We need a take-out robot for injection presses of about 350 to 650 tonnes. It sits on top of the fixed platen, reaches down into the open mould, takes the part, carries it over the guard and lays it flat on a conveyor. We sell through dealers, about 300 a year in this size. A dealer's fitter has to put it on the press in one lift with the moulder's own hoist and look after it with hand tools, so keep it under 500 kg.

It carries 12 kg including the gripper, with the centre of gravity up to 120 mm in front of the mounting face. I want at least 1050 mm of travel down at 3.5 m/s, 800 mm in the mould-opening direction, 1800 mm sideways at 2 m/s, and a 90° turn of the part. It should repeat within 0.5 mm. Halls are low: nothing higher than 1.7 m above the platen, and no more than 3.5 m long with everything run out. The press offers four M20 holes on 180 × 90 mm. Customers' grippers have four M8 on 45 × 60 mm and two 6 mm dowels 70 mm apart. Supply is three-phase 200 V, 4.5 kW at most, and air at 5 bar. Signals follow Euromap 67. The arm must stay up when the power fails, and the press must learn that the mould is clear without trusting our controller. Expect three shifts, oil mist and dust.

Dealers can sell it at around 24,000 euros, so it may cost us 10,000 to build, with 30,000 for tooling altogether. We have machining, sheet metal, welding, painting and assembly in house. Around us are foundries, extruders, plastics moulders and formers, grinders, gear cutters, hardening shops, electronics assemblers and the usual drive and pneumatics dealers.

The designer's answer:

**1050 mm down under a 1.7 m ceiling**

The ceiling settles the arm first. A one-piece arm has to be still in its guide when it is fully down. My upper guide block ends about 776 mm above the platen, so after 1050 mm of lift the arm's top would stand at 1.83 m. That is too high. I therefore use two stages: a middle stage that moves 600 mm and an inner stage that doubles it to 1200 mm. The highest point is then the bend of the arm's energy chain, at 1.53 m. I also give the other axes about a tenth in hand: 2000 mm sideways and 900 mm in the opening direction.

The middle stage is a 60 × 80 mm aluminium extrusion with a size 20 rail on the front and another on the back. The inner stage is a 60 mm square tube. An endless belt round idlers at both ends of the middle stage has one run clamped to the slide and the other to the inner stage, so one motor drives both.

I estimate the middle stage at 12 kg and the inner stage with its wrist at 11 kg, plus the 12 kg payload. Holding this at the middle stage takes (12 + 2 × 23) × 9.81 = 570 N. Reaching 3.5 m/s halfway down 1200 mm needs 10.2 m/s² at the tool, half that at the middle stage. The force is then 570 + (12 + 4 × 23) × 5.1 = 1100 N. A 2 kW servo of 6.4 N·m drives through a 24:120 tooth belt and a 25-tooth 8M pulley, which moves the belt 200 mm a turn. It gives 950 N rated and 1450 N peak, which leaves 350 N for friction and for spinning up the rotor and wheels.

The lifting belt is clamped at both ends of the middle stage and dips round the pulley between two 80 mm idlers. A rack on the stage would add moving mass and need grease above the mould. The motor's 8 N·m brake holds 8 × 5 / 0.0318 = 1260 N, twice the load.

**Carrying the arm out over the mould**

The arm could hang on the side of a single cantilever, but that twists it. I run it between two members 420 mm apart, so it hangs in their middle plane. Each is a 60 × 130 mm extrusion in 6063 with 8 mm flanges. Slide, arm and payload weigh about 73 kg and reach 1.18 m beyond the carriage plate. The pair sags 716 × 1180³ / (3 × 70,000 × 10.7 million) = 0.5 mm. Members only 100 mm high with the same walls would sag nearly twice as far.

The 750 W motor stays at the root, over the beam, and pulls the slide with a belt. A motor riding on the slide would put its weight at the far end. A 5:1 reducer and a 40-tooth 5M pulley give 2.4 × 5 × 0.95 / 0.0318 = 360 N. The 540 N peak accelerates 73 kg at 7 m/s².

All this hangs on the traverse rails. The slide's load gives 73 × 9.81 × 1.29 = 920 N·m about the beam, and the frame adds some 320. Over rails 148 mm apart, with two blocks on each, that makes about 4.2 kN a block at rest, plus 0.35 kN of weight. Long size 30 blocks are rated at 47.3 kN, ten times that.

For the traverse I compare a belt with a rack. The belt costs less, but its free length, and so its stretch, changes all along 2 m of travel. I take a ground module 2 rack. The 29-tooth pinion behind a 5:1 reducer and a 1.5 kW motor gives 4.8 × 5 × 0.95 / 0.029 = 786 N. The 1500 N peak moves about 144 kg at 10 m/s². Play is 0.1 mm in the mesh and 8 arcmin in the reducer, together 0.17 mm at the rack.

**Standing on somebody else's press**

A cast pedestal with the beam in one piece would need a pattern over 2 m long, which eats the tooling money. I weld laser-cut S235 plates into a tapered box and lay a stock 200 × 200 × 6 mm tube on it. Only the welded-on pads are milled for rails and rack, so the tube itself needs no more than drilling and tapping.

A separate 20 mm adapter goes on the press first with the four M20 bolts. The foot then drops over the bolt heads onto two dowels and takes six M16 screws. A press with other holes needs only another adapter, as long as the bolt heads fit the foot's window. The control box hangs at the pedestal end, where it balances a little of the beam. Three lifting eyes, one at each end of the beam and one at the frame's tip, put the centre of mass inside their triangle.

The same budget settles the rest. Covers are vacuum-formed ABS, because moulds for shells this size would cost more than the whole allowance. Guards, trays and boxes are cut and bent sheet. Most of the moving plates and blocks are milled 6061.

**Turning the part**

A fourth servo would turn the wrist to any angle, but the job is 90° between two stops. An air cylinder does that for far less money. With 63 mm bore, 20 mm rod and 5 bar it pulls 1400 N. On a 45 mm lever, less a tenth for friction, that is 57 N·m. The payload in a working move asks 12 × (9.8 + 10.2) × 0.207 = 50 N·m. At the lower stops each pivot bearing carries (1.56 + 2.92) / 2 = 2.2 kN of its 3.65 kN static rating. The payload and shocks come on top, so this bearing has little to spare; their sum has to be worked out.

**Telling the press, and stopping**

A 950 mm steel cam behind the beam marks where the arm is clear of the press, and two switches on the carriage read it. A third sees the arm fully up. The third switch, or the first two together, gives the Euromap 67 mould-area signal through relays, without the controller. On a stop the controller brakes all axes, the arm no harder than in a working move. Half a second later the safety relay removes the torque and drops the vertical brake.

Three energy chains carry cables and air: behind the beam, beside the frame and beside the arm. Motors, reducers, rails, belts, valves and, apart from two circuit boards, the electrics are catalogue parts.

**Building and servicing**

Pedestal and beam are welded, machined and painted first, then get rails, rack and stops. Frame, slide drive, telescope and wrist are built on benches and joined on the beam. Chains, cables, most covers and the control box come last. Each belt has its own adjustment: a draw screw for the crosswise belt, jack screws for the reduction and doubling belts, draw screws at both grips of the lifting belt.

**Where it stands against the brief**

- **Travel:** met, with 1200, 900 and 2000 mm for 1050, 800 and 1800, and 90°.
- **Height and length:** met, 1.53 m of 1.7 above the platen and 3.09 m of 3.5 with the carriage run out.
- **Over the guard:** not shown. With the arm up, the tool plate ends 130 mm above the platen, and parts may hang lower; the buyer must still name the guard's height.
- **Mass:** not shown: my estimate of about 460 kg is too near the 500 and has to be added up piece by piece. The first one goes on a scale, and on a hoist to see that it hangs level from its three eyes. Locks against carriage and slide rolling in the lift must be added.
- **Payload:** not shown. Working moves and stops by the controller use 50 of the wrist's 57 N·m at the full 5 bar, without the flap's own weight or pressure losses. A full-force stop on the way down, at up to 17 m/s², would ask 66 N·m, and the flap could leave its stop for a moment. The controller therefore brakes the arm at no more than 10.2 m/s², which asks the same 50 N·m as a working move but takes 0.60 m from full speed instead of 0.36 m. When the power fails, the spring brake alone can give (1260 − 570) × 2 / (12 + 4 × 23) = 13 m/s², which asks all 57 N·m, and the shorted motor adds to it. A larger cylinder and pivot bearing must be worked out, then tested.
- **Speed:** to be tested. The traverse motor turns 3290 rpm at 2 m/s, so I take a type allowed up to 5000.
- **Repeatability:** to be tested. The arm's guide blocks are only 100 mm apart, and the lowered wrist is 1.7 m below them, so 0.01 mm of give becomes 0.17 mm.
- **Power:** to be tested. The motors' rated output is 4.25 kW and the 24 V supply gives 0.24 kW, which leaves nothing for losses if all run at once. In a cycle they mostly take turns, but at peak force two are already too much: traverse and vertical axis give 1500 × 2 + 1450 × 1.75 = 5500 W. The controller therefore lowers the acceleration of axes that run together, to keep the total draw within 4.5 kW. That may cost cycle time.
- **Press holes, gripper face and air:** the holes are met, M20 on 180 × 90 mm, M8 on 45 × 60 mm and 6 mm dowels 70 mm apart. Air hangs on the wrist, as above.
- **Euromap 67:** the signals are there, on a socket of the control box. The cable with the standard's plug is still to be specified.
- **Mould-clear signal:** met, as the switches work the relays directly. But one stuck arm-up switch would report a lowered arm as clear, so a second must be added.
- **Arm up without power:** met as long as the belts hold, missed if one breaks, as the brake sits ahead of three. If the doubling belt breaks, the inner stage can fall 600 mm before a buffer catches it; if either of the others breaks, the wrist can fall 1200 mm. Both catches must be worked out for their fall and then tested: even the shorter one brings 23 × 9.81 × 0.6 = 135 J, a lot for a 25 mm buffer on a holder with four M5 screws. A spring-driven latch on the slide must hold the inner stage itself whenever the arm rests at the top. Its bolt, its release and the switch that shows it open have to be worked out. Lower down the belts still hold it alone, so their margin against breaking has to be worked out.
- **Oil mist and dust:** sealed bearings, wiped blocks and a gasketed box; life in three shifts has to be worked out, then tested.
- **Hand-tool service:** to be tried with a dealer's fitter.
- **Cost:** neither the 10,000 to build nor the 30,000 for tooling is costed; both need quotes. The air wrist, formed covers, weldment and stock tube serve it.

One need beyond the brief is missed, stops for full speed on the traverse, crosswise and vertical axes: the buffers take an overrun at homing speed, not the 415 J of 144 kg at the traverse's top speed of 2.4 m/s. Crosswise, slide, arm and payload bring 73 × 2² / 2 = 146 J at 2 m/s, and each root stop stands on only two M6 screws. Rising at the middle stage's top speed of 2 m/s, the arm brings 104 × 2² / 2 = 208 J to one 25 mm buffer. The amplifiers have to stop that. They can fail, so shock absorbers for the 415, 146 and 208 J, each with its motor's push, must replace these buffers. The stops have to be worked out for their force, and the stroke may take some of the spare travel.

The model below has none of these yet: the latch, the shock absorbers, the locks for the lift, the second arm-up switch, and the larger wrist cylinder and pivot bearing. It can't be released without them.

design.py (build123d, millimetres) builds the pieces and their assembly, and ends with product, the parts list, where each made piece names the folder of its shop programs. Part 1 of 5:

FILE: design.py
"""Top-entry take-out robot: a traverse beam, a crosswise frame, a two-stage arm and an air wrist."""

import functools
import math
from typing import NamedTuple

from build123d import *


UP, DOWN, LEFT, RIGHT, FRONT, BACK = (0, 0, 1), (0, 0, -1), (-1, 0, 0), (1, 0, 0), (0, -1, 0), (0, 1, 0)
RISING = (Align.CENTER, Align.CENTER, Align.MIN)
HANGING = (Align.CENTER, Align.CENTER, Align.MAX)

# Metric screws: coarse pitch, tap drill, clearance hole, counterbore, cap head, hexagon key, nut (flats, height)
PITCH = {3: 0.5, 4: 0.7, 5: 0.8, 6: 1, 8: 1.25, 10: 1.5, 16: 2}
CORE = {3: 2.5, 4: 3.3, 5: 4.2, 6: 5, 8: 6.8, 10: 8.5, 16: 14}
CLEAR = {3: 3.4, 4: 4.5, 5: 5.5, 6: 6.6, 8: 9, 10: 11, 16: 17.5, 20: 22}
SINK = {4: 8.5, 5: 9.5, 6: 11, 8: 14.5, 10: 17.5}
HEAD = {3: 5.5, 4: 7, 5: 8.5, 6: 10, 8: 13, 10: 16, 16: 24}
KEY = {3: 2.5, 4: 3, 5: 4, 6: 5, 8: 6, 10: 8, 16: 14}
NUT = {4: (7, 3.2), 5: (8, 4.7), 6: (10, 5.2)}
HEXAGON_HEAD = {6: (10, 4)}  # flats, height
CLINCH_NUT, CLINCH_SHANK = (7.9, 2), (5.4, 0.9)  # M4: diameter and length of body and shank
RIVET_HEAD, RIVET_BODY, RIVET_NECK = (10, 1), (7, 14.5), (5.6, 9)  # M5 rivet nut: diameter and length
DOWEL_PRESS, DOWEL_PLAY = 0.01, 0.02  # a pin is tight in one piece and slips into the other
BUTTON = {4: (7.6, 2.2, 2.5), 5: (9.5, 2.75, 3), 6: (10.5, 3.3, 4)}  # head, its height, key
LEAD_IN, FIT, SEAM = 0.5, 0.4, 0.5  # chamfer of a seat; play of a plate that is welded in; gap at a trimmed edge


class Screws(NamedTuple):
    """One screwed joint: thread, screw length, clamped length, and the seat of each head."""
    size: int
    length: float
    grip: float
    seats: list
    button: bool = False
    locked: bool = False
    hexagon: bool = False

    @property
    def name(self):
        return f"{'Hexagon screw' if self.hexagon else 'Button screw' if self.button else 'Cap screw'} M{self.size}x{self.length}{', thread lock' * self.locked}"

    @property
    def standard(self):
        return f"{'ISO4017' if self.hexagon else 'ISO7380' if self.button else 'ISO4762'} M{self.size}x{self.length}"


class Dowels(NamedTuple):
    """The pins of one joint; each runs from its seat along the seat's axis."""
    d: int
    length: int
    seats: list

    @property
    def name(self):
        return f"Dowel pin {self.d}x{self.length}"

    @property
    def tight(self):
        return round(self.d - DOWEL_PRESS, 2)

    @property
    def slip(self):
        return round(self.d + DOWEL_PLAY, 2)


class Copies(NamedTuple):
    """The places of one piece."""
    name: str
    seats: list


class Belt(NamedTuple):
    """A round-tooth belt: pitch, width, back and land from the pitch line, and its tooth."""
    pitch: float
    width: float
    back: float
    land: float
    depth: float
    root: float
    tip: float

    def radius(self, teeth):
        return teeth * self.pitch / (2 * math.pi)


class Guide(NamedTuple):
    """A profile rail and its ball block, to catalogue sizes."""
    width: float
    height: float
    waist: float
    pitch: float
    hole: float
    head: float
    sink: float
    top: float
    gap: float
    block_w: float
    block_l: float
    steel_l: float
    along: float
    across: float
    thread: int
    deep: float


class Idler(NamedTuple):
    """A flanged roller on two 6004 bearings; lengths run from the face that it stands on."""
    d: float
    rim: float
    belt: Belt
    edge: float
    sleeve: float


class Pulley(NamedTuple):
    """A keyed timing pulley; its rim and its hub are measured from the middle of the belt."""
    belt: Belt
    teeth: int
    bore: float
    rim: tuple
    hub: tuple
    flanged: bool = False


class Motor(NamedTuple):
    """An AC servo motor: square, body and encoder lengths, pilot, bolt circle and screw, shaft, plugs."""
    square: float
    body: float
    encoder: float
    pilot: float
    circle: float
    screw: int
    shaft: float
    reach: float
    plugs: tuple


class Reducer(NamedTuple):
    """A planetary reducer with tapped holes in its output face."""
    d: float
    length: float
    pilot: float
    nose: float
    circle: float
    screw: int
    shaft: float
    shoulder: float
    reach: float
    motor: Motor
    ratio: int


class Eye(NamedTuple):
    """A lifting eye to the sizes of DIN 580: thread and its length, collar and its height, ring outside and inside, height."""
    size: int
    length: float
    collar: float
    collar_h: float
    outside: float
    inside: float
    height: float


class Link(NamedTuple):
    """An energy chain link; six pitches make the bend."""
    pitch: float
    height: float
    width: float


class Chain(NamedTuple):
    """An energy chain from its fixed pin: links before and after the bend, the bodies at its ends, and the links that hang from the moving end."""
    name: str
    link: Link
    frame: Location
    lead: int
    tail: int
    fixed: str
    moving: str
    hanging: int = 0


def facing(point, way, x_dir=None):
    return Plane(point, x_dir=x_dir, z_dir=way).location


def grid(way, xs, ys, zs, frame=Location()):
    """Seats that look along way, at every combination of the given coordinates."""
    many = lambda v: v if isinstance(v, (list, tuple)) else [v]
    return [frame * facing((x, y, z), way) for x in many(xs) for y in many(ys) for z in many(zs)]


def both(middle, offset):
    return (middle - offset, middle + offset)


def row(middle, pitch, count):
    return [middle + pitch * (k - (count - 1) / 2) for k in range(count)]


def square_of(circle, z, way, frame):
    """Four seats on a bolt circle, at its diagonals."""
    return grid(way, both(0, circle / 8 ** 0.5), both(0, circle / 8 ** 0.5), z, frame)


TRAVERSE_RANGE = (-245, 1755)
CROSSWISE_RANGE = (-35, 865)
VERTICAL_RANGE = (0, 600)  # middle stage; the inner stage doubles it to 1200 at the wrist
WRIST_RANGE = (0, 90)

# ---------------------------------------------------------------- Standard units
GUIDE_30 = Guide(28, 26, 20.5, 80, 9, 14, 12, 45, 6, 60, 120.4, 93, 60, 40, 8, 10)  # long block
GUIDE_20 = Guide(20, 17.5, 14.6, 60, 6, 9.5, 8.5, 30, 4.6, 44, 77.5, 50.5, 36, 32, 5, 6)
LAND_W, LEDGE_H, LEDGE_PLAY = 28, 2, 0.5  # an extruded land is milled down to a size 20 rail's seat and its ledge
LIFTING_BELT = Belt(8, 50, 1.55, 0.69, 3.2, 5.4, 2.6)  # HTD 8M
LIGHT_BELT = Belt(5, 30, 1.17, 0.57, 2, 3.3, 1.6)  # HTD 5M
TRAVERSE_MOTOR = Motor(100, 125, 35, 95, 115, 8, 19, 45, (95, 142))  # 1.5 kW
CROSSWISE_MOTOR = Motor(80, 95, 35, 70, 90, 5, 19, 35, (65, 112))  # 750 W
VERTICAL_MOTOR = Motor(120, 175, 60, 110, 145, 8, 19, 57.5, (115, 212))  # 2 kW with brake
TRAVERSE_REDUCER = Reducer(90, 110, 68, 8, 80, 6, 20, 29, 62, TRAVERSE_MOTOR, 5)
CROSSWISE_REDUCER = Reducer(60, 80, 40, 12, 52, 5, 14, 23, 50, CROSSWISE_MOTOR, 5)
MOTOR_FLANGE, MOTOR_PILOT, ADAPTER_T, KEYWAY = 10, 3, 20, {14: (5, 2), 19: (6, 2.5), 20: (6, 2.5)}  # key: width, height over the shaft
SOCKET_H, PLUG_D, PLUG_L, PLUG_THREAD = 20, 26, 38, (20, 10)
MODULE, PRESSURE_ANGLE, BACKLASH, RACK_W = 2, 20, 0.1, 24  # DIN 867; the rack is square
PINION_TEETH, PINION_HUB, PINION_Z = 29, 45, (-69, -45)  # its teeth from the reducer's face
PINION_R, RACK_PITCH = MODULE * PINION_TEETH / 2, math.pi * MODULE
CROSSWISE_PULLEY = Pulley(LIGHT_BELT, 40, 14, (-19, 19), (-8.5, 19), True)
LIFTING_PULLEY = Pulley(LIFTING_BELT, 25, 20, (-26, 26), (-32, 32))
MOTOR_PULLEY = Pulley(LIGHT_BELT, 24, 19, (-18, 18), (-18, 18), True)
WHEEL = Pulley(LIGHT_BELT, 120, 20, (-17, 17), (-17, 15.5))
IDLER_BEARING, SHAFT_BEARING, WRIST_BEARING = (20, 27, 42, 12), (20, 28.6, 47, 14), (20, 25.5, 37, 9)  # 6004, 6204, 6904: bore, inner ring, outside, width
SEAT_PRESS, JOURNAL_PRESS = 0.02, 0.01  # interference of the ring that turns against its load, in its seat or on its journal
JOURNAL_PLAY, BEARING_FLOAT = 0.01, 0.3  # an idler's inner rings slide on their sleeve; the drive shaft's left bearing floats in its seat
SOFT_T = 1
SOFT_WASHER_4, SOFT_WASHER_5 = (4.3, 9, SOFT_T), (5.3, 10, SOFT_T)  # under the screws of the formed caps
WASHER_T, WASHER_10, WASHER_8, WASHER_6 = 2, (10.5, 30, 2.5), (8.4, 24, 2), (6.4, 18, 1.6)  # to the sizes of ISO 7093
WASHER_5 = (9, 1)  # captive under its screw
HEAVY_BUFFER, STAGE_BUFFER = (40, 40, 8, 23), (30, 25, 8, 15)  # diameter, height, stud, stud length
SMALL_EYE, LARGE_EYE = Eye(10, 17, 25, 8, 45, 25, 45), Eye(16, 27, 35, 12, 63, 35, 62)
RETURN_D = 58.5  # the teeth run on it at the pitch radius of a 40-tooth pulley
LIFTING_IDLER = Idler(80, 2, LIFTING_BELT, 7, 61.5)  # the least for the back of an 8M belt with glass cords
RETURN_IDLER = Idler(RETURN_D, 3, LIGHT_BELT, 15, 48)
IDLER_FLANGE, IDLER_PLAY, IDLER_SCREW, SLEEVE_D = 2, 0.2, 10, 26
BELT_SQUEEZE = 0.15  # how far an idler or a pressure plate presses into a belt's rubber back
WIDE_LINK, NARROW_LINK = Link(52, 46, 130), Link(40, 30, 70)
BEND_LINKS, CHAIN_FOOT, CHAIN_BAR, CHAIN_END, CHAIN_HOLE, CHAIN_PLAY = 6, 3, 3, 60, 42, 0.3
BEND_STEP, BACK_BEND, END_BEND = 180 / BEND_LINKS, 8, 2.5  # a link's angle in the bend, and how far it gives backward, in the chain and at a bracket
SWITCH_L, SWITCH_W, SWITCH_HOLES = 45, 18, (6, 18)
BOARD_L, BOARD_W, BOARD_T, BOARD_HOLE, BOARD_HOLES, STANDOFF_H, STANDOFF_THREAD = 100, 80, 1.6, 3.2, (90, 70), 10, 6
BOARD_PLUG_X, BOARD_PLUG_Y = 42, 32  # rows of plugs from a board's middle
IO_PLUGS, SWITCH_PLUGS = (15, -5, -18), (14, 2, -10)  # places along the row of the I/O board and of the press board
UNIT_THREAD, TERMINAL_H = 16, 6
POWER_D, ENCODER_D, SIGNAL_D, LEAD_D, AIR_D, TUBE_D, TUBE_GRIP, BEND_DIAMETERS = 10, 7, 8, 4, 8, 6, 12, 3.1
FREE_TRAVEL = 300  # how far a piece comes on its way in


def seat_d(bearing):
    return round(bearing[2] - SEAT_PRESS, 2)


def chain_span(link):
    """Distance between the pins of a chain's two runs."""
    return link.pitch / math.tan(math.radians(BEND_STEP / 2))


# ---------------------------------------------------------------- Pedestal and beam
BEAM_W, BEAM_WALL, BEAM_R = 200, 6, 12
BEAM_X, BEAM_Z = (-480, 2080), 260
BEAM_TOP, BEAM_Y = BEAM_Z + BEAM_W, BEAM_W / 2
FOOT_L, FOOT_T, PLATEN_T, FOOT_BOLT_X = 450, 11.5, 20, 200  # the foot is ground flat from 12 mm plate
FOOT_Z = PLATEN_T + FOOT_T
PLATEN_HOLES, FOOT_WINDOW = ((-120, 60), (-45, 45)), ((-150, 90), (-70, 70))  # for four M20 bolts into the press
SIDE_T, TOP_T, SOFFIT_T = 8, 15, 5
TOP_X, TOP_Z = (-335, 1300), BEAM_Z - TOP_T
NECK_Z, NECK_R, TOE_Z, TOE_R = 82, 50, 152, 15
FLARE = ((-328, TOP_Z), (-250, 130, 200))
SOFFIT, KNEE_R = ((172.5, FOOT_Z), (172.5, 105), (1282, 167), (1282, TOP_Z)), 40
RIB_X, RIB_HOLE = (-170, 110), 70
END_T = 10
PLUG_PLATE, PLUG_PLATE_T, PLUG_PLATE_IN = BEAM_W - 2 * BEAM_WALL - FIT, 12, 3  # stands out of the tube, and in it
PAD_T, PAD_LIP, PAD_LEDGE = 12, 3, 4  # the rail lies against the ledge
TRAVERSE_RAIL_Y, TRAVERSE_RAIL_X, TRAVERSE_RAIL_L = both(BEAM_Y, 74), 785, 2420
TRAVERSE_SEAT = BEAM_TOP + PAD_T
TRAVERSE_DRIVE_X, TRAVERSE_DRIVE_Y = 60, 90  # the pinion's axis
RACK_TEETH, RACK_BEHIND, RACK_SCREW_TEETH, RACK_PAD_W = 333, 46, 20, 25  # teeth in all, left of the pinion, and from screw to screw
RACK_L, RACK_BACK = RACK_TEETH * RACK_PITCH, RACK_W - MODULE  # the back from the pitch line
STOPPER_X, STOPPER_Y, STOPPER = (-450, 2022), 86, (50, 44, 60)
STOPPER_PAD_X, STOPPER_PAD_Y, STOPPER_PAD_T = ((-28, 28), (-28, 48)), (-26, 62), 15  # from the stopper, at the root and at the free end
EYE_X, EYE_Y = (-450, 2050), 127
CLAMP_TEETH, SLOT_TRAVEL = 6, 12
GUARD_X, GUARD_T = (-430, 1958), 1.5
GUARD = ((-GUARD_T / 2, 415), (-GUARD_T / 2, 457), (-19, 482), (-19, 535))
TRAY_T, TRAY_X, TRAY_Y, TRAY_LIP, TRAY_FLANGE = 2, (-478, 2050), 362, 35, 412
DOG_L, DOG_H, DOG_T, DOG_HOLES = 80, 90, 6, 50
ZONE_X, ZONE_T = (890, 1840), 2  # both traverse switches see the cam wherever the arm is clear of the press
ZONE_CAM = ((ZONE_T / 2, 418), (ZONE_T / 2, 450), (9, 472), (9, 515))
CAP_WALL, CAP_DRAFT, CAP_TIP, CAP_LEAN, CAP_R, CAP_EDGE = 2.5, 3, 2194, 12, 60, 5
AIR_PANEL_X, AIR_PANEL_Z, AIR_PANEL_D = (150, 485), (88, 240), 130

PLATEN_AT, FOOT_AT = Pos(0, BEAM_Y, 0), Pos(0, BEAM_Y, PLATEN_T)
BEAM_AT = Pos(sum(BEAM_X) / 2, BEAM_Y, BEAM_Z + BEAM_W / 2)
END_PLATE_AT = Pos(BEAM_X[0], BEAM_Y, BEAM_Z)
BEAM_END = Pos(BEAM_X[1], BEAM_Y, BEAM_Z + BEAM_W / 2)
RIBS = [Pos(x, BEAM_Y, FOOT_Z) for x in RIB_X]
PEDESTAL_TOP_AT, SOFFIT_AT = Pos(0, BEAM_Y, TOP_Z), Pos(0, BEAM_Y, 0)
RAIL_PADS = [Pos(TRAVERSE_RAIL_X, y, BEAM_TOP) * Rot(0, 0, turn) for y, turn in zip(TRAVERSE_RAIL_Y, (180, 0))]
TRAVERSE_RAILS = [Pos(TRAVERSE_RAIL_X, y, TRAVERSE_SEAT) for y in TRAVERSE_RAIL_Y]
RACK_AT = Pos(TRAVERSE_DRIVE_X - RACK_BEHIND * RACK_PITCH + RACK_L / 2, TRAVERSE_DRIVE_Y + PINION_R, TRAVERSE_SEAT)
RACK_PAD_AT = RACK_AT * Pos(0, RACK_BACK, -PAD_T)
STOPPER_PADS = [Pos(x, STOPPER_Y, BEAM_TOP) for x in STOPPER_X]
STOPPERS = [pad * Pos(0, 0, STOPPER_PAD_T) for pad in STOPPER_PADS]
GUARD_L, TRAY_L = (GUARD_X[1] - GUARD_X[0]) / 2, (TRAY_X[1] - TRAY_X[0]) / 2  # each is folded in two lengths
GUARDS = [Pos(x, 0, GUARD[0][1]) for x in row(sum(GUARD_X) / 2, GUARD_L, 2)]
ZONE_CAM_AT = Pos(sum(ZONE_X) / 2, BEAM_W, ZONE_CAM[0][1])
AIR_PANEL_AT = Pos(AIR_PANEL_X[0], BEAM_W, AIR_PANEL_Z[0])
AIR_UNIT_AT = facing((320, BEAM_W + 2, 170), BACK, LEFT)
PEDESTAL_SIDES = [Pos(0, y, 0) for y in both(BEAM_Y, (BEAM_W - SIDE_T) / 2)]


def rail_seats(guide, length, rails):
    count = int((length - 16) // guide.pitch) + 1
    return [seat for rail in rails for seat in grid(UP, row(0, guide.pitch, count), 0, guide.height - guide.sink, rail)]


def block_seats(guide, grip, blocks):
    return [seat for b in blocks for seat in grid(UP, both(0, guide.along / 2), both(0, guide.across / 2), guide.top + grip, b)]


FOOT_BOLTS = Screws(16, 30, FOOT_T, grid(UP, both(0, FOOT_BOLT_X), row(BEAM_Y, 60, 3), FOOT_Z))  # a torque wrench with a short bit reaches them from the open ends
FOOT_DOWELS = Dowels(12, 30, [Pos(side * FOOT_BOLT_X, BEAM_Y + side * 30, 0) for side in (-1, 1)])
TRAVERSE_RAIL_SCREWS = Screws(8, 25, 14, rail_seats(GUIDE_30, TRAVERSE_RAIL_L, TRAVERSE_RAILS))
RACK_SCREWS = Screws(6, 25, 17, grid(UP, row(0, RACK_SCREW_TEETH * RACK_PITCH, 17), RACK_W / 2, 17, RACK_AT))
STOPPER_SCREWS = Screws(10, 70, 49, [s for at in STOPPERS for s in grid(UP, both(0, 13), both(0, 11), 49, at)])
ROOT_EYE, END_EYE = [Screws(eye.size, eye.length, 0, [Pos(x, EYE_Y, BEAM_TOP + STOPPER_PAD_T)]) for eye, x in zip((LARGE_EYE, SMALL_EYE), EYE_X)]
GUARD_SCREWS = Screws(5, 8, GUARD_T, grid(FRONT, row(sum(GUARD_X) / 2, GUARD_L / 4, 8), -GUARD_T, 430), True)
TRAY_SCREWS = Screws(5, 8, TRAY_T, grid(BACK, row(sum(TRAY_X) / 2, TRAY_L / 4, 8), BEAM_W + TRAY_T, 402), True)
ZONE_CAM_SCREWS = Screws(5, 8, ZONE_T, grid(BACK, row(0, 290, 4), ZONE_T, 17, ZONE_CAM_AT), True)
AIR_PANEL_SCREWS = Screws(5, 8, 2, grid(BACK, (180, 455), BEAM_W + 2, (130, 220)), True)
CAP_SCREWS = Screws(4, 12, CAP_WALL + SOFT_T, [BEAM_END * Rot(turn, 0, 0) * Pos(0, y, PLUG_PLATE / 2) * Pos(PLUG_PLATE_T, 0, 0) * Rot(0, CAP_DRAFT, 0) * Pos(-PLUG_PLATE_T / 2, 0, CAP_WALL + SOFT_T)
                                      for turn in (0, 180) for y in both(0, 55)], True)

# ---------------------------------------------------------------- Control box
BOX_X, BOX_D, BOX_Z, BOX_T, BOX_LIP = (-810, -520), 450, (135, 735), 2, 24
DOOR_D, DOOR_GAP, BOX_END_LIP = 12, 2, 18  # the door is a pan
BOX_W, BOX_H = BOX_X[1] - BOX_X[0] - DOOR_D - DOOR_GAP, BOX_Z[1] - BOX_Z[0]
GASKET_EDGE, GASKET_W, GASKET_T, GASKET_SQUEEZE = 5, 10, 17, 0.3  # the shut door squeezes it to 12, and it is drawn so, a little into the lip
HINGE_D, HINGE_L, HINGE_PIN, HINGE_LIFT, HINGE_RING, DOOR_SWING = 12, 60, 7, 22, 1, 202
LATCH, LATCH_CUT, LATCH_SHIFT = (64, 52, 3), (44, 20), 12  # its plate, the opening in the door, and how far it slides home in it
LATCH_SPINDLE, LATCH_TONGUE = 12, (32, 18, 3)
DOOR_VENT_Z, FILTER, FILTER_RIM = 90, (316, 90, 10), 16
HANGER_Z, HANGER_Y, HANGER_H = (290, 435), (10, 440), 25
HANGER_T = BEAM_X[0] - END_T - BOX_X[1]
PANEL_Y, PANEL_Z, PANEL_T, PANEL_GAP = (28, 422), (215, 715), 4, 15
SPACER_FLATS, SPACER_THREAD = 13, 11
PANEL_X = BOX_X[1] - BOX_T - PANEL_GAP - PANEL_T
BOX_AT = Pos(BOX_X[1], 0, BOX_Z[0])
HANGERS = [Pos(BOX_X[1], HANGER_Y[0], z) for z in HANGER_Z]
PANEL_AT = Pos(PANEL_X, PANEL_Y[0], PANEL_Z[0])
DOOR_AT = Pos(BOX_X[0], 0, BOX_Z[0])
in_door = lambda y, z: DOOR_AT * facing((BOX_T, y, z), RIGHT, BACK)
HINGES = [DOOR_AT * Pos(DOOR_D + 2.6, BOX_D + 5.45, z) for z in both(BOX_H / 2, 200)]  # they lie in the seam between wrap and door
LATCH_AT, FILTER_AT = in_door(48, BOX_H / 2), in_door(BOX_D / 2, DOOR_VENT_Z)
on_panel = lambda y, z: facing((PANEL_X, y, z), LEFT, FRONT)
EAR, EAR_T = 12, 3
# Units that stand on a wall by two ears: width, height, depth, place
MODULES = {
    "Vertical amplifier": (88, 168, 190, on_panel(80, 610)),
    "Traverse amplifier": (85, 168, 190, on_panel(178, 610)),
    "Crosswise amplifier": (65, 168, 170, on_panel(265, 610)),
    "Motion controller": (50, 168, 150, on_panel(333, 610)),
    "Power supply": (60, 125, 115, on_panel(85, 425)),
    "Guard relay": (24, 90, 110, on_panel(336, 455)),
    "Safety relay": (45, 90, 110, on_panel(374, 455)),
    "Mains filter": (60, 100, 60, on_panel(90, 280)),
    "Breaker": (54, 85, 75, on_panel(160, 280)),
    "Terminal block": (70, 50, 45, on_panel(355, 270)),
    "Air service unit": (150, 100, 70, AIR_UNIT_AT),
}
CONTACTOR = (45, 80, 90)
CONTACTORS = [on_panel(y, 280) for y in (225, 280)]
RESISTOR, RESISTOR_GLAND = (44, 168, 45), (12, 8, 70)  # outside, on the rear wall; its gland's diameter, length and place
RESISTORS = [facing((x, BOX_D, 450), BACK, LEFT) for x in row(-692, 48, 3)]
PRESS_BOARD_AT = on_panel(160, 440) * Pos(0, 0, STANDOFF_H) * Rot(0, 0, 90)
SOCKET_L, SOCKET_W, SOCKET_OUT, SOCKET_CUT, SOCKET_HOLES = 93, 43, 29, (65, 35), (83, 32)  # bulkhead housing, size 10B
VENT, VENT_PITCH = (80, 6), 12
BOX_ENDS = [BOX_AT, BOX_AT * Pos(0, BOX_D, BOX_H) * Rot(180, 0, 0)]
BOX_SOCKETS = [facing((BOX_X[1], y, 170), RIGHT, BACK) for y in (60, 165, 270)]  # mains, press (its cable ends in the Euromap 67 plug), pendant
FAN_AT, FAN_SIZE, FAN_T, FAN_HOLES = facing((-670, BOX_D - BOX_T, 650), FRONT, RIGHT), 120, 25, 105
MAIN_SWITCH_AT, MAIN_SWITCH_D = facing((-700, BOX_D, 270), BACK, LEFT), 34

HANGER_SCREWS = Screws(10, 30, 18, grid(LEFT, BEAM_X[0] - END_T - 18, (70, 170), HANGER_Z))
BOX_PILOTS = Dowels(8, 30, grid(LEFT, BOX_X[1] + 20, both(BOX_D / 2, 80), HANGER_Z[1]))  # the box hangs on them until it is screwed on
BOX_SCREWS = Screws(8, 20, BOX_T, grid(LEFT, BOX_X[1] - BOX_T, both(BOX_D / 2, 105), HANGER_Z))
PANEL_SPACERS = Screws(8, 14, BOX_T, grid(LEFT, BOX_X[1] - BOX_T, both(BOX_D / 2, 183), HANGER_Z))
PANEL_SCREWS = Screws(8, 12, PANEL_T, [at * Pos(0, 0, PANEL_GAP + PANEL_T) for at in PANEL_SPACERS.seats])
LATCH_SCREWS = Screws(4, 10, LATCH[2], grid(DOWN, 0, both(0, 19), -BOX_T - LATCH[2], LATCH_AT), True)
FILTER_SCREWS = Screws(4, 10, BOX_T, grid(DOWN, both(0, (FILTER[0] - FILTER_RIM) / 2), both(0, (FILTER[1] - FILTER_RIM) / 2), -BOX_T, FILTER_AT), True)
BOX_SOCKET_SCREWS = Screws(4, 10, 5, [s for at in BOX_SOCKETS for s in grid(UP, both(0, SOCKET_HOLES[0] / 2), both(0, SOCKET_HOLES[1] / 2), 5, at)])
EARTH_LUG, EARTH_Z = (10, 26, 1), 460
PANEL_LUGS = [on_panel(y, EARTH_Z) for y in row(285, 30, 3)]  # for the wires from the mains socket, to the door and to the wrap
BOND_LUGS = [in_door(400, EARTH_Z - BOX_Z[0]), facing((-580, BOX_D - BOX_T, EARTH_Z - 20), FRONT, RIGHT)]
EARTH_SCREWS = Screws(5, 12, EARTH_LUG[2] + PANEL_T, [at * Pos(0, 0, EARTH_LUG[2]) for at in PANEL_LUGS])
BOND_SCREWS = Screws(5, 8, EARTH_LUG[2] + BOX_T, [at * Pos(0, 0, -BOX_T) * Rot(180, 0, 0) for at in BOND_LUGS], True)
FAN_SCREWS = Screws(4, 12, BOX_T, grid(DOWN, both(0, FAN_HOLES / 2), both(0, FAN_HOLES / 2), -BOX_T, FAN_AT), True)
MAIN_SWITCH_SCREWS = Screws(4, 10, 5, grid(UP, both(0, 26), 0, 5, MAIN_SWITCH_AT))


def ear_seats(height, at):
    return grid(UP, 0, both(0, (height + EAR) / 2), EAR_T, at)


def board_seats(z, at):
    return grid(UP, both(0, BOARD_HOLES[0] / 2), both(0, BOARD_HOLES[1] / 2), z, at)


MODULE_SCREWS = Screws(4, 8, EAR_T, [s for _, h, _, at in list(MODULES.values())[:-1] for s in ear_seats(h, at)] + [s for at in CONTACTORS for s in ear_seats(CONTACTOR[1], at)])
RESISTOR_SCREWS = Screws(4, 8, EAR_T, [s for at in RESISTORS for s in ear_seats(RESISTOR[1], at)])
AIR_UNIT_SCREWS = Screws(5, 12, EAR_T + 2, ear_seats(MODULES["Air service unit"][1], AIR_UNIT_AT))
PRESS_STANDOFFS = Screws(3, 6, 0, board_seats(-STANDOFF_H, PRESS_BOARD_AT))
PRESS_BOARD_SCREWS = Screws(3, 6, BOARD_T, board_seats(BOARD_T, PRESS_BOARD_AT))

# ---------------------------------------------------------------- Traverse carriage and crosswise frame
FRAME_X = 30
FRAME = Pos(FRAME_X, 0, 0)  # x from the frame's middle plane
FRAME_W, MEMBER_W, MEMBER_H, MEMBER_Y = 480, 60, 130, (-1480, 215)
MEMBER_WALL, MEMBER_FLANGE, MEMBER_BOSS = 4, 8, (18, 16)
MEMBER_X = both(0, (FRAME_W - MEMBER_W) / 2)
CARRIAGE_Z, CARRIAGE_T, CARRIAGE_Y = TRAVERSE_SEAT + GUIDE_30.top, 25, (-10, 214)
FRAME_Z = CARRIAGE_Z + CARRIAGE_T
FRAME_TOP = FRAME_Z + MEMBER_H
CROSSWISE_SEAT, LAND_END = FRAME_TOP + 2, -76  # the lands are cut away behind the rails
NOTCH_X, NOTCH_Y = 175, (62, 138)
BUFFER_BLOCK, BUFFER_BLOCK_X, BUFFER_DROP = (50, 44, 41), 140, 21  # under the carriage
TIE_T = 20
CROSSWISE_DRIVE = (-135, 95)
CROSSWISE_BELT_Z, CROSSWISE_CENTRES = 645, 1520
MOTOR_BASE_X, MOTOR_BASE_L, MOTOR_BASE_T = (-240, -95), 100, 15
DRAW_BLOCK = (50, 20, 15)
IDLER_SHELF, TIP_EYE_X = (44, 75, 30), 150  # a second shelf carries the third lifting eye
CROSSWISE_RAIL_Y, CROSSWISE_RAIL_L = -760, 1360
STOP_Y, STOP_L, STOP_H = -50, 24, 56
NOSE_Y, NOSE_Z, NOSE_W = (-1562, -1476), (545, 682), 491
NOSE_CORNER, NOSE_LEAN, NOSE_EDGE, NOSE_DRAFT, NOSE_WALL = 45, 9, 8, 3, 3
TIE_TOP = NOSE_Z[1] - NOSE_WALL - (NOSE_Y[1] - MEMBER_Y[0] + TIE_T) * math.tan(math.radians(NOSE_DRAFT))
COVER_X, COVER_Z, COVER_Y, COVER_SEAM = (-245, 520), (680, 920), (-25, 255), 172
COVER_ARCH, COVER_CORNER, COVER_DRAFT, COVER_EDGE, COVER_WALL = 215, 60, 3, (12, 30), 3
SKIRT_X, SKIRT_T, SKIRT_R, SKIRT_NOTCH, SKIRT_TAB = 508, 2, 20, (465, 648), 58
SKIRT_TIP, SKIRT_Z, SKIRT_RISE = 545, (590, 578, 594), 60  # lowest point; lower edge at the notch, behind the tip and at the back
STAY_W, STAY_BASE, STAY_H, STAY_T = 50, 60, 110, 4
SHELF_TRAY_Y, SHELF_TRAY_X, SHELF_TRAY_T = (-1405, -60), (218, 425), 3
CHAIN_ARM_X, CHAIN_ARM_Y, CHAIN_ARM_T = (20, 95), (165, 350), 6
CROSSWISE_DOG_Y, CROSSWISE_DOG_Z = (-105, -1005), 620

CARRIAGE_AT = FRAME * Pos(0, BEAM_Y, CARRIAGE_Z)
TRAVERSE_BLOCKS = [Pos(x, y, TRAVERSE_SEAT) for y in TRAVERSE_RAIL_Y for x in both(FRAME_X, 135)]
BUFFER_BLOCKS = [FRAME * Pos(side * BUFFER_BLOCK_X, STOPPER_Y, CARRIAGE_Z) * Rot(0, 0, turn) for side, turn in ((1, 0), (-1, 180))]
TRAVERSE_DRIVE_AT = Pos(TRAVERSE_DRIVE_X, TRAVERSE_DRIVE_Y, FRAME_Z)
TRAVERSE_MOTOR_AT = TRAVERSE_DRIVE_AT * Pos(0, 0, TRAVERSE_REDUCER.length)
MEMBERS = [FRAME * Pos(x, MEMBER_Y[1], FRAME_Z) for x in MEMBER_X]
TIE_AT = FRAME * Pos(0, MEMBER_Y[0], FRAME_Z)
MOTOR_BASE_AT = FRAME * Pos(*CROSSWISE_DRIVE, FRAME_TOP)
CROSSWISE_DRIVE_AT = MOTOR_BASE_AT * Pos(0, 0, MOTOR_BASE_T)
CROSSWISE_MOTOR_AT = CROSSWISE_DRIVE_AT * Pos(0, 0, CROSSWISE_REDUCER.length) * Rot(0, 0, 90)
CROSSWISE_PULLEY_AT = FRAME * Pos(*CROSSWISE_DRIVE, CROSSWISE_BELT_Z) * Rot(0, 0, 90)
CROSSWISE_BELT_AT = CROSSWISE_PULLEY_AT * Rot(0, 0, 180)
DRAW_BLOCK_AT = FRAME * Pos(MEMBER_X[0], CROSSWISE_DRIVE[1] + (MOTOR_BASE_L + SLOT_TRAVEL + DRAW_BLOCK[1]) / 2, FRAME_TOP)
TIP_IDLER = FRAME * Pos(CROSSWISE_DRIVE[0], CROSSWISE_DRIVE[1] - CROSSWISE_CENTRES, CROSSWISE_BELT_Z - LIGHT_BELT.width / 2 - RETURN_IDLER.edge)
IDLER_SHELVES = [FRAME * Pos(x, MEMBER_Y[0], TIP_IDLER.position.Z) for x in (CROSSWISE_DRIVE[0], TIP_EYE_X)]
CROSSWISE_RAILS = [FRAME * Pos(x, CROSSWISE_RAIL_Y, CROSSWISE_SEAT) * Rot(0, 0, 90) for x in MEMBER_X]
STOPS = [FRAME * Pos(x, STOP_Y, FRAME_TOP) for x in MEMBER_X]
NOSE_AT = FRAME * Pos(0, NOSE_Y[1], NOSE_Z[1])
COVER_AT = Pos(FRAME_X, COVER_SEAM, COVER_Z[0])
SKIRT_AT = FRAME * Pos(FRAME_W / 2, COVER_Y[0], FRAME_Z)
STAYS = [FRAME * Pos(x, y, FRAME_TOP) * Rot(0, 0, turn) for y, turn in ((COVER_Y[0] + COVER_WALL, 0), (COVER_Y[1] - COVER_WALL, 180)) for x in MEMBER_X]
SHELF_TRAY_AT = Pos(SHELF_TRAY_X[0], SHELF_TRAY_Y[0], FRAME_Z - SHELF_TRAY_T)
CHAIN_ARM_AT = FRAME * Pos(CHAIN_ARM_X[0], CHAIN_ARM_Y[0], FRAME_Z)
TRAVERSE_SWITCHES = [FRAME * facing((x, CARRIAGE_Y[1], FRAME_Z), BACK, DOWN) for x in (-60, -20)]  # between the blocks, where the cam is the only steel in their range
CROSSWISE_DOGS = [FRAME * facing((MEMBER_X[1] - MEMBER_W / 2, y, CROSSWISE_DOG_Z), LEFT, FRONT) for y in CROSSWISE_DOG_Y]

TRAVERSE_BLOCK_SCREWS = Screws(8, 25, 16, block_seats(GUIDE_30, 16, TRAVERSE_BLOCKS))
MEMBER_SCREWS = Screws(10, 30, 14, grid(DOWN, MEMBER_X, (10, 50, 162, 192), FRAME_Z - 14, FRAME))
MEMBER_DOWELS = Dowels(8, 40, grid(UP, MEMBER_X, (30, 177), CARRIAGE_Z, FRAME))
BUFFER_BLOCK_SCREWS = Screws(8, 35, 16, [s for at in BUFFER_BLOCKS for s in grid(UP, both(0, 13), both(0, 12), 16, at)])
TRAVERSE_BUFFERS = Screws(*HEAVY_BUFFER[2:], 0, [at * facing((BUFFER_BLOCK[0] / 2, 0, -BUFFER_DROP), RIGHT) for at in BUFFER_BLOCKS])
TRAVERSE_REDUCER_SCREWS = Screws(6, 30, 18, square_of(TRAVERSE_REDUCER.circle, -18, DOWN, TRAVERSE_DRIVE_AT))
TRAVERSE_MOTOR_SCREWS = Screws(8, 25, MOTOR_FLANGE, square_of(TRAVERSE_MOTOR.circle, MOTOR_FLANGE, UP, TRAVERSE_MOTOR_AT))
PINION_SCREW = Screws(8, 20, WASHER_T + 0.5, grid(DOWN, 0, 0, -TRAVERSE_REDUCER.reach - 0.5 - WASHER_T, TRAVERSE_DRIVE_AT), locked=True)
CROSSWISE_REDUCER_SCREWS = Screws(5, 25, MOTOR_BASE_T, square_of(CROSSWISE_REDUCER.circle, -MOTOR_BASE_T, DOWN, CROSSWISE_DRIVE_AT))
CROSSWISE_MOTOR_SCREWS = Screws(5, 20, MOTOR_FLANGE, square_of(CROSSWISE_MOTOR.circle, MOTOR_FLANGE, UP, CROSSWISE_MOTOR_AT))
CROSSWISE_PULLEY_SCREW = Screws(6, 16, 2.1, grid(DOWN, 0, 0, -CROSSWISE_REDUCER.reach - 2.1, CROSSWISE_DRIVE_AT), locked=True)
MOTOR_BASE_SCREWS = Screws(10, 30, MOTOR_BASE_T, grid(UP, MEMBER_X[0], both(CROSSWISE_DRIVE[1], 25), FRAME_TOP + MOTOR_BASE_T, FRAME))
DRAW_BLOCK_SCREWS = Screws(5, 25, DRAW_BLOCK[2], grid(UP, both(0, 17), 0, DRAW_BLOCK[2], DRAW_BLOCK_AT))
CROSSWISE_DRAW_SCREW = Screws(6, 40, DRAW_BLOCK[1] + SLOT_TRAVEL / 2, grid(BACK, 0, DRAW_BLOCK[1] / 2, DRAW_BLOCK[2] / 2, DRAW_BLOCK_AT), locked=True)
TIE_SCREWS = Screws(8, 30, 11, grid(FRONT, MEMBER_X, MEMBER_Y[0] - 11, both(FRAME_Z + MEMBER_H / 2, (MEMBER_H - MEMBER_BOSS[1]) / 2), FRAME))
IDLER_SHELF_SCREWS = Screws(8, 30, 11, [s for at in IDLER_SHELVES for s in grid(FRONT, both(0, 12), -11, -IDLER_SHELF[2] / 2, at)])
TIP_EYE = Screws(SMALL_EYE.size, SMALL_EYE.length, 0, [Pos(TIP_EYE_X - CROSSWISE_DRIVE[0], 0, 0) * TIP_IDLER * Rot(0, 0, 90)])
TIP_BUFFERS = Screws(*STAGE_BUFFER[2:], 0, grid(BACK, both(0, 42), MEMBER_Y[0], 650, FRAME))
CROSSWISE_RAIL_SCREWS = Screws(5, 20, 9, rail_seats(GUIDE_20, CROSSWISE_RAIL_L, CROSSWISE_RAILS))
STOP_SCREWS = Screws(6, 25, 17, [s for at in STOPS for s in grid(UP, both(0, 18), STOP_L / 2, 17, at)])
ROOT_BUFFERS = Screws(*STAGE_BUFFER[2:], 0, [at * facing((0, 0, 40), FRONT) for at in STOPS])
NOSE_SCREWS = Screws(5, 16, NOSE_WALL + SOFT_T, grid(UP, (-170, 0, 170), TIE_T / 2, NOSE_WALL + SOFT_T, FRAME * Pos(0, MEMBER_Y[0] - TIE_T, TIE_TOP) * Rot(NOSE_DRAFT, 0, 0)), True)
STAY_SCREWS = Screws(5, 10, STAY_T, [s for at in STAYS for s in grid(UP, both(0, 17), 48, STAY_T, at)])
COVER_SCREWS = Screws(4, 10, COVER_WALL + SOFT_T, [s for at in STAYS for s in grid(FRONT, 0, -COVER_WALL - SOFT_T, (65, 98), at)], True)
SKIRT_SCREWS = Screws(4, 8, SKIRT_T, grid(RIGHT, SKIRT_T, (-45, -22), 116, SKIRT_AT), True)
BLANKING_SCREW = Screws(4, 8, 0, grid(RIGHT, FRAME_W / 2, -252, 643, FRAME), True)  # closes a spare tapped hole in the right member
SKIRT_END_SCREW = Screws(5, 12, SKIRT_T, grid(BACK, 0, SKIRT_T, MEMBER_H - MEMBER_BOSS[1] / 2, MEMBERS[1]), True)
SHELF_TRAY_SCREWS = Screws(5, 12, SHELF_TRAY_T, grid(DOWN, MEMBER_X[1], row(sum(SHELF_TRAY_Y) / 2, 256, 6), FRAME_Z - SHELF_TRAY_T, FRAME), True)
CHAIN_ARM_SCREWS = Screws(6, 20, CHAIN_ARM_T, grid(UP, (15, 60), 25, CHAIN_ARM_T, CHAIN_ARM_AT))
CROSSWISE_DOG_SCREWS = Screws(4, 12, DOG_T, [s for at in CROSSWISE_DOGS for s in grid(UP, both(0, DOG_HOLES / 2), 0, DOG_T, at)], True)


def idler_screws(idler, length, places, more=0):
    grip = idler.sleeve + WASHER_10[2] + more
    return Screws(IDLER_SCREW, length, grip, [at * Pos(0, 0, grip) for at in places], locked=True)


def switch_screws(places):
    return Screws(3, 25, SWITCH_W, [s for at in places for s in grid(UP, SWITCH_HOLES, 0, SWITCH_W, at)])


TIP_IDLER_SCREW = idler_screws(RETURN_IDLER, 70, [TIP_IDLER])
TRAVERSE_SWITCH_SCREWS = switch_screws(TRAVERSE_SWITCHES)

# ---------------------------------------------------------------- Crosswise carriage and vertical drive
ARM_Y = -325
ARM = Pos(FRAME_X, ARM_Y, 0)  # x and y from the middle stage's axis
BLOCK_SEAT_L = 100  # a milled recess for each block; the left ones lie against its wall
SLIDE_Z, SLIDE_T, SLIDE_W, SLIDE_Y, SLIDE_R = CROSSWISE_SEAT + GUIDE_20.top - LEDGE_H, 20, 470, (-305, 210), 6.5
SLIDE_TOP = SLIDE_Z + SLIDE_T
# Opening for the arm, the drive housing and the wheel, and three that lighten the plate
SLIDE_WINDOW = ((-54, -272), (54, -272), (54, -199), (80, -199), (80, -279), (130, -279), (130, -71), (80, -71), (80, -151), (54, -151),
                (54, 56), (76, 56), (76, 162), (-94, 162), (-94, -152), (-54, -152))
SLIDE_POCKETS = (((-180, -100), (-272, -178)), ((90, 180), (-45, 30)), ((-180, -118), (85, 135)))
STAGE_W, STAGE_D, STAGE_Z = 60, 80, (580, 1395)
STAGE_WALL, STAGE_BOSS, STAGE_RIB = 4, 13, (14, 9)
BLOCK_PLATE_W, BLOCK_PLATE_T, BLOCK_PLATE_Z = 64, 35, (611, 764)
BLOCK_PLATE_Y = -STAGE_D / 2 - GUIDE_20.top
HOUSING_T, HOUSING_Y, HOUSING_Z, HOUSING_FLANGE = 20, (-260, BLOCK_PLATE_Y), (594, 781), (27, 25)
HOUSING_FLANGE_Y = (-170, -108)  # where the left and the right flange end
SHAFT_Y, SHAFT_Z, SHAFT_X, SHAFT_HEAD = -175, sum(BLOCK_PLATE_Z) / 2, (-46, 115), (26, 4)
LIFTING_BLOCK_Z, FLANGE_X = both(SHAFT_Z, 50), 66
LIFTING_BELT_Y = -125  # the belt's back
LIFTING_BIGHT = LIFTING_BELT.radius(LIFTING_PULLEY.teeth) + LIFTING_BELT.back + LIFTING_IDLER.d / 2
WHEEL_X, REDUCTION_CENTRES, REDUCTION_LEAN = 100, 224.4, 9  # an endless belt of 167 teeth
MOTOR_Y = SHAFT_Y + REDUCTION_CENTRES * math.sin(math.radians(REDUCTION_LEAN))
MOTOR_Z = SHAFT_Z + REDUCTION_CENTRES * math.cos(math.radians(REDUCTION_LEAN))
KEY_L, KEY_X, HUB_D, SPACER_X = 28, (0, 98), 28, BLOCK_PLATE_W / 2 + SHAFT_BEARING[3]
MOTOR_X, MOTOR_PLATE_T, MOTOR_PLATE_W, MOTOR_PLATE_Z = 140, 15, 130, (735, 975)
MOTOR_FOOT = (30, 110, 45)
PULLEY_GUARD_X, PULLEY_GUARD_Z, PULLEY_GUARD_D, PULLEY_GUARD_T = 42, (848, 958), 58, 2
BOX_SHELF_X, BOX_SHELF_Y, BOX_SHELF_T = (150, 386), (-5, 210), 15
HOOD_T, BRACKET_T, BRACKET_LIP = 1.5, 2, 22
INNER_W, INNER_WALL, INNER_Z = 60, 4, (488, 1372)
INNER_Y = STAGE_D / 2 + GUIDE_20.top + INNER_W / 2
ARM_CHAIN_Y, ARM_CHAIN_Z = 107, 818  # the fixed end lies low enough to leave a link before the bend at full stroke
JUNCTION_X = INNER_W / 2 + 2 * CHAIN_FOOT + NARROW_LINK.height + chain_span(NARROW_LINK)
JUNCTION, VALVE_BOX = (175, 240, 128), (125, 200, 238)  # out from the bracket, long, high
JUNCTION_WINDOW, JUNCTION_OUTLET, VALVE_OUTLET = ((40, 100), (12, 50)), ((40, 110), (-20, 104)), ((18, 100), (-20, 60))  # cable ways; the hoods lift off theirs
CHAIN_NOTCH_Z, TRIM_LIP, TRIM_WALL, WINDOW_R = WIDE_LINK.height + 12, 5, 1.5, 8
RUN_Y = LIGHT_BELT.radius(CROSSWISE_PULLEY.teeth)  # pitch line of a run from the idlers' axes
LIGHT_CLAMP, LIGHT_CLAMP_HOLES = (50, 52, 8), (30, 42)
DOUBLING_X = -STAGE_W / 2 - RETURN_IDLER.edge - LIGHT_BELT.width / 2
ANCHOR_T, ANCHOR_Z, FOLLOWER_Z, ANCHOR_REACH, FOLLOWER_REACH = 12, 665, 1235, -150, 126
BELT_HANGER, BELT_HANGER_Y = (20, 50, 88), 185

SLIDE_AT = ARM * Pos(0, 0, SLIDE_Z)
CROSSWISE_BLOCKS = [FRAME * Pos(x, y, CROSSWISE_SEAT) * Rot(0, 0, 90) for x in MEMBER_X for y in (-160, -480)]
BLOCK_PLATE_AT = ARM * Pos(0, BLOCK_PLATE_Y, BLOCK_PLATE_Z[0])
LIFTING_BLOCKS = [ARM * facing((0, -STAGE_D / 2, z), FRONT, UP) for z in LIFTING_BLOCK_Z]
SHAFT_AT = ARM * facing((0, SHAFT_Y, SHAFT_Z), RIGHT, UP)
HOUSINGS = [ARM * Pos(x, SHAFT_Y, SHAFT_Z) for x in both(0, BLOCK_PLATE_W / 2)]
LIFTING_IDLERS = grid(LEFT, BLOCK_PLATE_W / 2, LIFTING_BELT_Y + BELT_SQUEEZE - LIFTING_IDLER.d / 2, both(SHAFT_Z, LIFTING_BIGHT), ARM)
VERTICAL_MOTOR_AT = ARM * facing((MOTOR_X, MOTOR_Y, MOTOR_Z), RIGHT, UP)
WHEEL_AT = SHAFT_AT * Pos(0, 0, WHEEL_X)
REDUCTION_BELT_AT = WHEEL_AT * Rot(0, 0, -REDUCTION_LEAN)
MOTOR_PULLEY_AT = REDUCTION_BELT_AT * Pos(REDUCTION_CENTRES, 0, 0) * Rot(0, 0, 180 / MOTOR_PULLEY.teeth)
VERTICAL_ROTOR_AT = VERTICAL_MOTOR_AT * Rot(0, 0, 180 / MOTOR_PULLEY.teeth - REDUCTION_LEAN)
LIFTING_BIGHT_AT = SHAFT_AT * Rot(180, 0, 0)
MOTOR_PLATE_AT = ARM * Pos(MOTOR_X, MOTOR_Y, MOTOR_Z)
MOTOR_FOOT_AT = ARM * Pos(MOTOR_X, MOTOR_Y, SLIDE_TOP)
PULLEY_GUARD_AT = ARM * Pos(MOTOR_X, MOTOR_Y - MOTOR_PLATE_W / 2, PULLEY_GUARD_Z[0])
BOX_SHELF_AT = ARM * Pos(BOX_SHELF_X[0], BOX_SHELF_Y[0], SLIDE_TOP)
JUNCTION_AT = ARM * Pos(JUNCTION_X, 110, SLIDE_TOP + BOX_SHELF_T)
VALVE_BOX_AT = ARM * Pos(-96, -25, SLIDE_TOP) * Rot(0, 0, 180)
IO_BOARD_AT = JUNCTION_AT * Pos(95, 52, BRACKET_T + STANDOFF_H)
on_valve_wall = lambda y, z: VALVE_BOX_AT * facing((BRACKET_T, y, z), RIGHT, BACK)
VALVE_UNIT, EJECTOR = (80, 110, 60), (22, 110, 65)
VALVE_UNIT_AT = on_valve_wall(40, 125)
EJECTORS = [on_valve_wall(y, 125) for y in (-25, -58)]
AIR_FILTER_AT = JUNCTION_AT * facing((JUNCTION[0], -8, 100), RIGHT, BACK)
CROSSWISE_CLAMP_AT = ARM * facing((CROSSWISE_DRIVE[0] + RUN_Y - LIGHT_BELT.land, BELT_HANGER_Y, CROSSWISE_BELT_Z), LEFT, BACK)
BELT_HANGER_AT = ARM * Pos(CROSSWISE_DRIVE[0] + RUN_Y + LIGHT_BELT.back, BELT_HANGER_Y, SLIDE_Z)
ANCHOR_AT = ARM * Pos(DOUBLING_X, -RUN_Y - LIGHT_BELT.back, ANCHOR_Z)
ANCHOR_CLAMP_AT = ARM * facing((DOUBLING_X, LIGHT_BELT.land - RUN_Y, ANCHOR_Z), BACK, UP)
CROSSWISE_SWITCH = ARM * facing((MEMBER_X[1] - MEMBER_W / 2 - DOG_T - 4 - SWITCH_W / 2, 150, SLIDE_Z), DOWN, BACK)
ARM_UP_X = -10  # the switch under the slide sees a dog on the inner stage, and so the wrist's own height
ARM_UP_SWITCH = ARM * facing((ARM_UP_X, INNER_Y + INNER_W / 2 + DOG_T + 5 + SWITCH_L, SLIDE_Z), DOWN, FRONT)

CROSSWISE_BLOCK_SCREWS = Screws(5, 16, 10.5, block_seats(GUIDE_20, 10.5, CROSSWISE_BLOCKS))
LIFTING_BLOCK_SCREWS = Screws(5, 20, 14.5, block_seats(GUIDE_20, 14.5, LIFTING_BLOCKS))
HOUSING_SCREWS = Screws(8, 25, 11, [s for side in (-1, 1) for s in grid((side, 0, 0), side * (BLOCK_PLATE_W / 2 + 11), -96, (*LIFTING_BLOCK_Z, SHAFT_Z), ARM)])
HOUSING_DOWELS = Dowels(8, 30, [s for side in (-1, 1) for s in grid((side, 0, 0), side * (BLOCK_PLATE_W / 2 - 15), -79, LIFTING_BLOCK_Z, ARM)])
FLANGE_SCREWS = Screws(8, 40, HOUSING_FLANGE[1], [s for x, ys in ((-FLANGE_X, (-245, -213, -181)), (FLANGE_X, (-245, -213, -137, -118))) for s in grid(UP, x, ys, SLIDE_TOP + HOUSING_FLANGE[1], ARM)])
FLANGE_DOWELS = Dowels(8, 40, grid(UP, both(0, FLANGE_X), -229, SLIDE_Z, ARM))
LIFTING_IDLER_SCREWS = idler_screws(LIFTING_IDLER, 90, LIFTING_IDLERS, 9)
SHAFT_SCREW = Screws(8, 20, WASHER_T + 0.5, [SHAFT_AT * Pos(0, 0, SHAFT_X[1] + 0.5 + WASHER_T)], locked=True)
MOTOR_PULLEY_SCREW = Screws(8, 20, WASHER_T + 0.5, grid(DOWN, 0, 0, -VERTICAL_MOTOR.reach - 0.5 - WASHER_T, VERTICAL_MOTOR_AT), locked=True)
VERTICAL_MOTOR_SCREWS = Screws(8, 25, MOTOR_FLANGE, square_of(VERTICAL_MOTOR.circle, MOTOR_FLANGE, UP, VERTICAL_MOTOR_AT))

MOTOR_FOOT_SCREWS = Screws(8, 30, 14, grid(UP, MOTOR_FOOT[0] / 2, both(0, 43), 14, MOTOR_FOOT_AT))
MOTOR_PLATE_SCREWS = Screws(10, 45, MOTOR_FOOT[0], grid(RIGHT, MOTOR_FOOT[0], both(0, 20), 25, MOTOR_FOOT_AT))
MOTOR_JACK = Screws(6, 40, 7, grid(DOWN, MOTOR_X - 4, MOTOR_Y, MOTOR_PLATE_Z[0] - 40, ARM), locked=True, hexagon=True)  # lifts the motor plate to tension the reduction belt
PULLEY_GUARD_SCREWS = Screws(4, 10, PULLEY_GUARD_T, grid(FRONT, -MOTOR_PLATE_T / 2, -PULLEY_GUARD_T, (30, 80), PULLEY_GUARD_AT), True)
BOX_SHELF_SCREWS = Screws(6, 20, 8, grid(UP, (195, 225), (15, 100), SLIDE_TOP + 8, ARM))
VALVE_BOX_SCREWS = Screws(5, 12, BRACKET_T, grid(UP, 95, both(0, 65), BRACKET_T, VALVE_BOX_AT))
VALVE_SCREWS = Screws(4, 8, EAR_T, ear_seats(VALVE_UNIT[1], VALVE_UNIT_AT) + [s for at in EJECTORS for s in ear_seats(EJECTOR[1], at)], locked=True)
JUNCTION_SCREWS = Screws(5, 12, BRACKET_T, grid(UP, (30, 158), 80, BRACKET_T, JUNCTION_AT))
IO_STANDOFFS = Screws(3, 6, BRACKET_T, board_seats(-STANDOFF_H, IO_BOARD_AT))
IO_BOARD_SCREWS = Screws(3, 6, BOARD_T, board_seats(BOARD_T, IO_BOARD_AT))
AIR_FILTER_SCREWS = Screws(4, 10, EAR_T + HOOD_T, grid(UP, (-45, 5), -17, EAR_T, AIR_FILTER_AT))
AIR_FILTER_PORTS = Copies("Air filter port", grid(UP, (-40, 0), 0, 0, AIR_FILTER_AT))
BELT_HANGER_SCREWS = Screws(6, 30, 13, grid(UP, BELT_HANGER[0] / 2, both(0, 14), 13, BELT_HANGER_AT))
ANCHOR_SCREWS = Screws(8, 25, ANCHOR_T, grid(LEFT, -BLOCK_PLATE_W / 2 - HOUSING_T - ANCHOR_T, (-140, -115), both(ANCHOR_Z, 15), ARM))
CROSSWISE_SWITCH_SCREWS = switch_screws([CROSSWISE_SWITCH])
ARM_UP_SWITCH_SCREWS = switch_screws([ARM_UP_SWITCH])


def clamp_seats(at, z=LIGHT_CLAMP[2], way=UP):
    return grid(way, both(0, LIGHT_CLAMP_HOLES[0] / 2), both(0, LIGHT_CLAMP_HOLES[1] / 2), z, at)


def hood_screws(size, at):
    out, long, high = size
    return Screws(4, 8, HOOD_T, grid(UP, 13, both(0, long / 2 - 30), high, at) + grid(RIGHT, out, both(0, long / 2 - 30), 13, at), True)


LIGHT_GRIP = LIGHT_CLAMP[2] + LIGHT_BELT.land + LIGHT_BELT.back
CROSSWISE_CLAMP_SCREWS = Screws(4, 35, LIGHT_GRIP + BELT_HANGER[0], clamp_seats(CROSSWISE_CLAMP_AT, LIGHT_CLAMP[2] - LIGHT_GRIP - BELT_HANGER[0], DOWN), locked=True)
ANCHOR_CLAMP_SCREWS = Screws(4, 20, LIGHT_GRIP, clamp_seats(ANCHOR_CLAMP_AT), locked=True)
JUNCTION_HOOD_SCREWS, VALVE_HOOD_SCREWS = hood_screws(JUNCTION, JUNCTION_AT), hood_screws(VALVE_BOX, VALVE_BOX_AT)

# ---------------------------------------------------------------- Telescopic arm
END_BLOCK_H, END_BLOCK_Y, END_LIP, END_LIP_Y = 70, -104, 8, -122
END_POCKETS, END_POCKET_DEPTH = (((-22, 22), (-80, -46)), ((-22, 17), (-19, 19))), 52  # the second takes the tension nut
CATCH, CATCH_EAR, CATCH_EAR_T, CATCH_R = (-50, 53), ((0, 68), (38, 66)), 30, 8.5  # where the follower's buffer meets an ear of the foot block
FOLLOWER_H, FOLLOWER_BOSS = 80, 68
GRIP_BLOCK_L, GRIP_BLOCK_W, GRIP_CHEEK, GRIP_PLAY, GRIP_TRAVEL = 48, 76, 20, 0.1, 6  # its cheeks reach back over the end block
PRESSURE_L, PRESSURE_T, LIFTING_SPAN = 44, 6, 110 * LIFTING_BELT.pitch
GRIP_Z = (LIFTING_SPAN - STAGE_Z[1] + STAGE_Z[0]) / 2
STAGE_RAIL_L = STAGE_Z[1] - STAGE_Z[0]
TENSION_NUT = (35, 24, 20)
TUBE_CLAMP, TUBE_CHANNEL, CLAMP_CAP_T = (21, 60, 24), (5.6, 38), 5  # the cap squeezes six 6 mm lines in the channel
TUBE_LANES, ACCESS_D = row(0, 6.2, 6), 10.5
ARM_DOG, ARM_DOG_Z = (28, 60), 700
DUCT_Z, DUCT_LEG, DUCT_T = (570, 1270), 20, 1

STAGE_AT = ARM * Pos(0, 0, STAGE_Z[0])
ARM_ENDS = [ARM * Pos(0, 0, STAGE_Z[1]), STAGE_AT * Rot(0, 180, 0)]  # head, foot
STAGE_RAILS = [ARM * facing((0, side * STAGE_D / 2, sum(STAGE_Z) / 2), (0, side, 0), UP) for side in (-1, 1)]
LAND_Y = LIFTING_BELT_Y + LIFTING_BELT.back + LIFTING_BELT.land
GRIP_BLOCKS = [end * facing((0, LAND_Y, GRIP_Z), BACK, UP) for end in ARM_ENDS]
PRESSURE_PLATES = [end * facing((0, LIFTING_BELT_Y + BELT_SQUEEZE, GRIP_Z), FRONT, UP) for end in ARM_ENDS]
LIFTING_BELT_AT = ARM * facing((0, LIFTING_BELT_Y + LIFTING_BELT.back, STAGE_Z[0] - GRIP_Z), RIGHT, UP) * Rot(180, 0, 0)
DOUBLING_Z = (STAGE_Z[0] - END_BLOCK_H / 2, STAGE_Z[1] + END_BLOCK_H / 2)
DOUBLING_IDLERS = grid(LEFT, -STAGE_W / 2, 0, DOUBLING_Z, ARM)
DOUBLING_BELT_AT = ARM * facing((DOUBLING_X, 0, DOUBLING_Z[0]), LEFT, UP)
TENSION_NUT_AT = ARM * Pos(END_POCKETS[1][0][0], 0, DOUBLING_Z[1])
INNER_AT = ARM * Pos(0, INNER_Y, INNER_Z[0])
INNER_BLOCKS = [ARM * facing((0, STAGE_D / 2, z), BACK, UP) for z in (1238, 1338)]
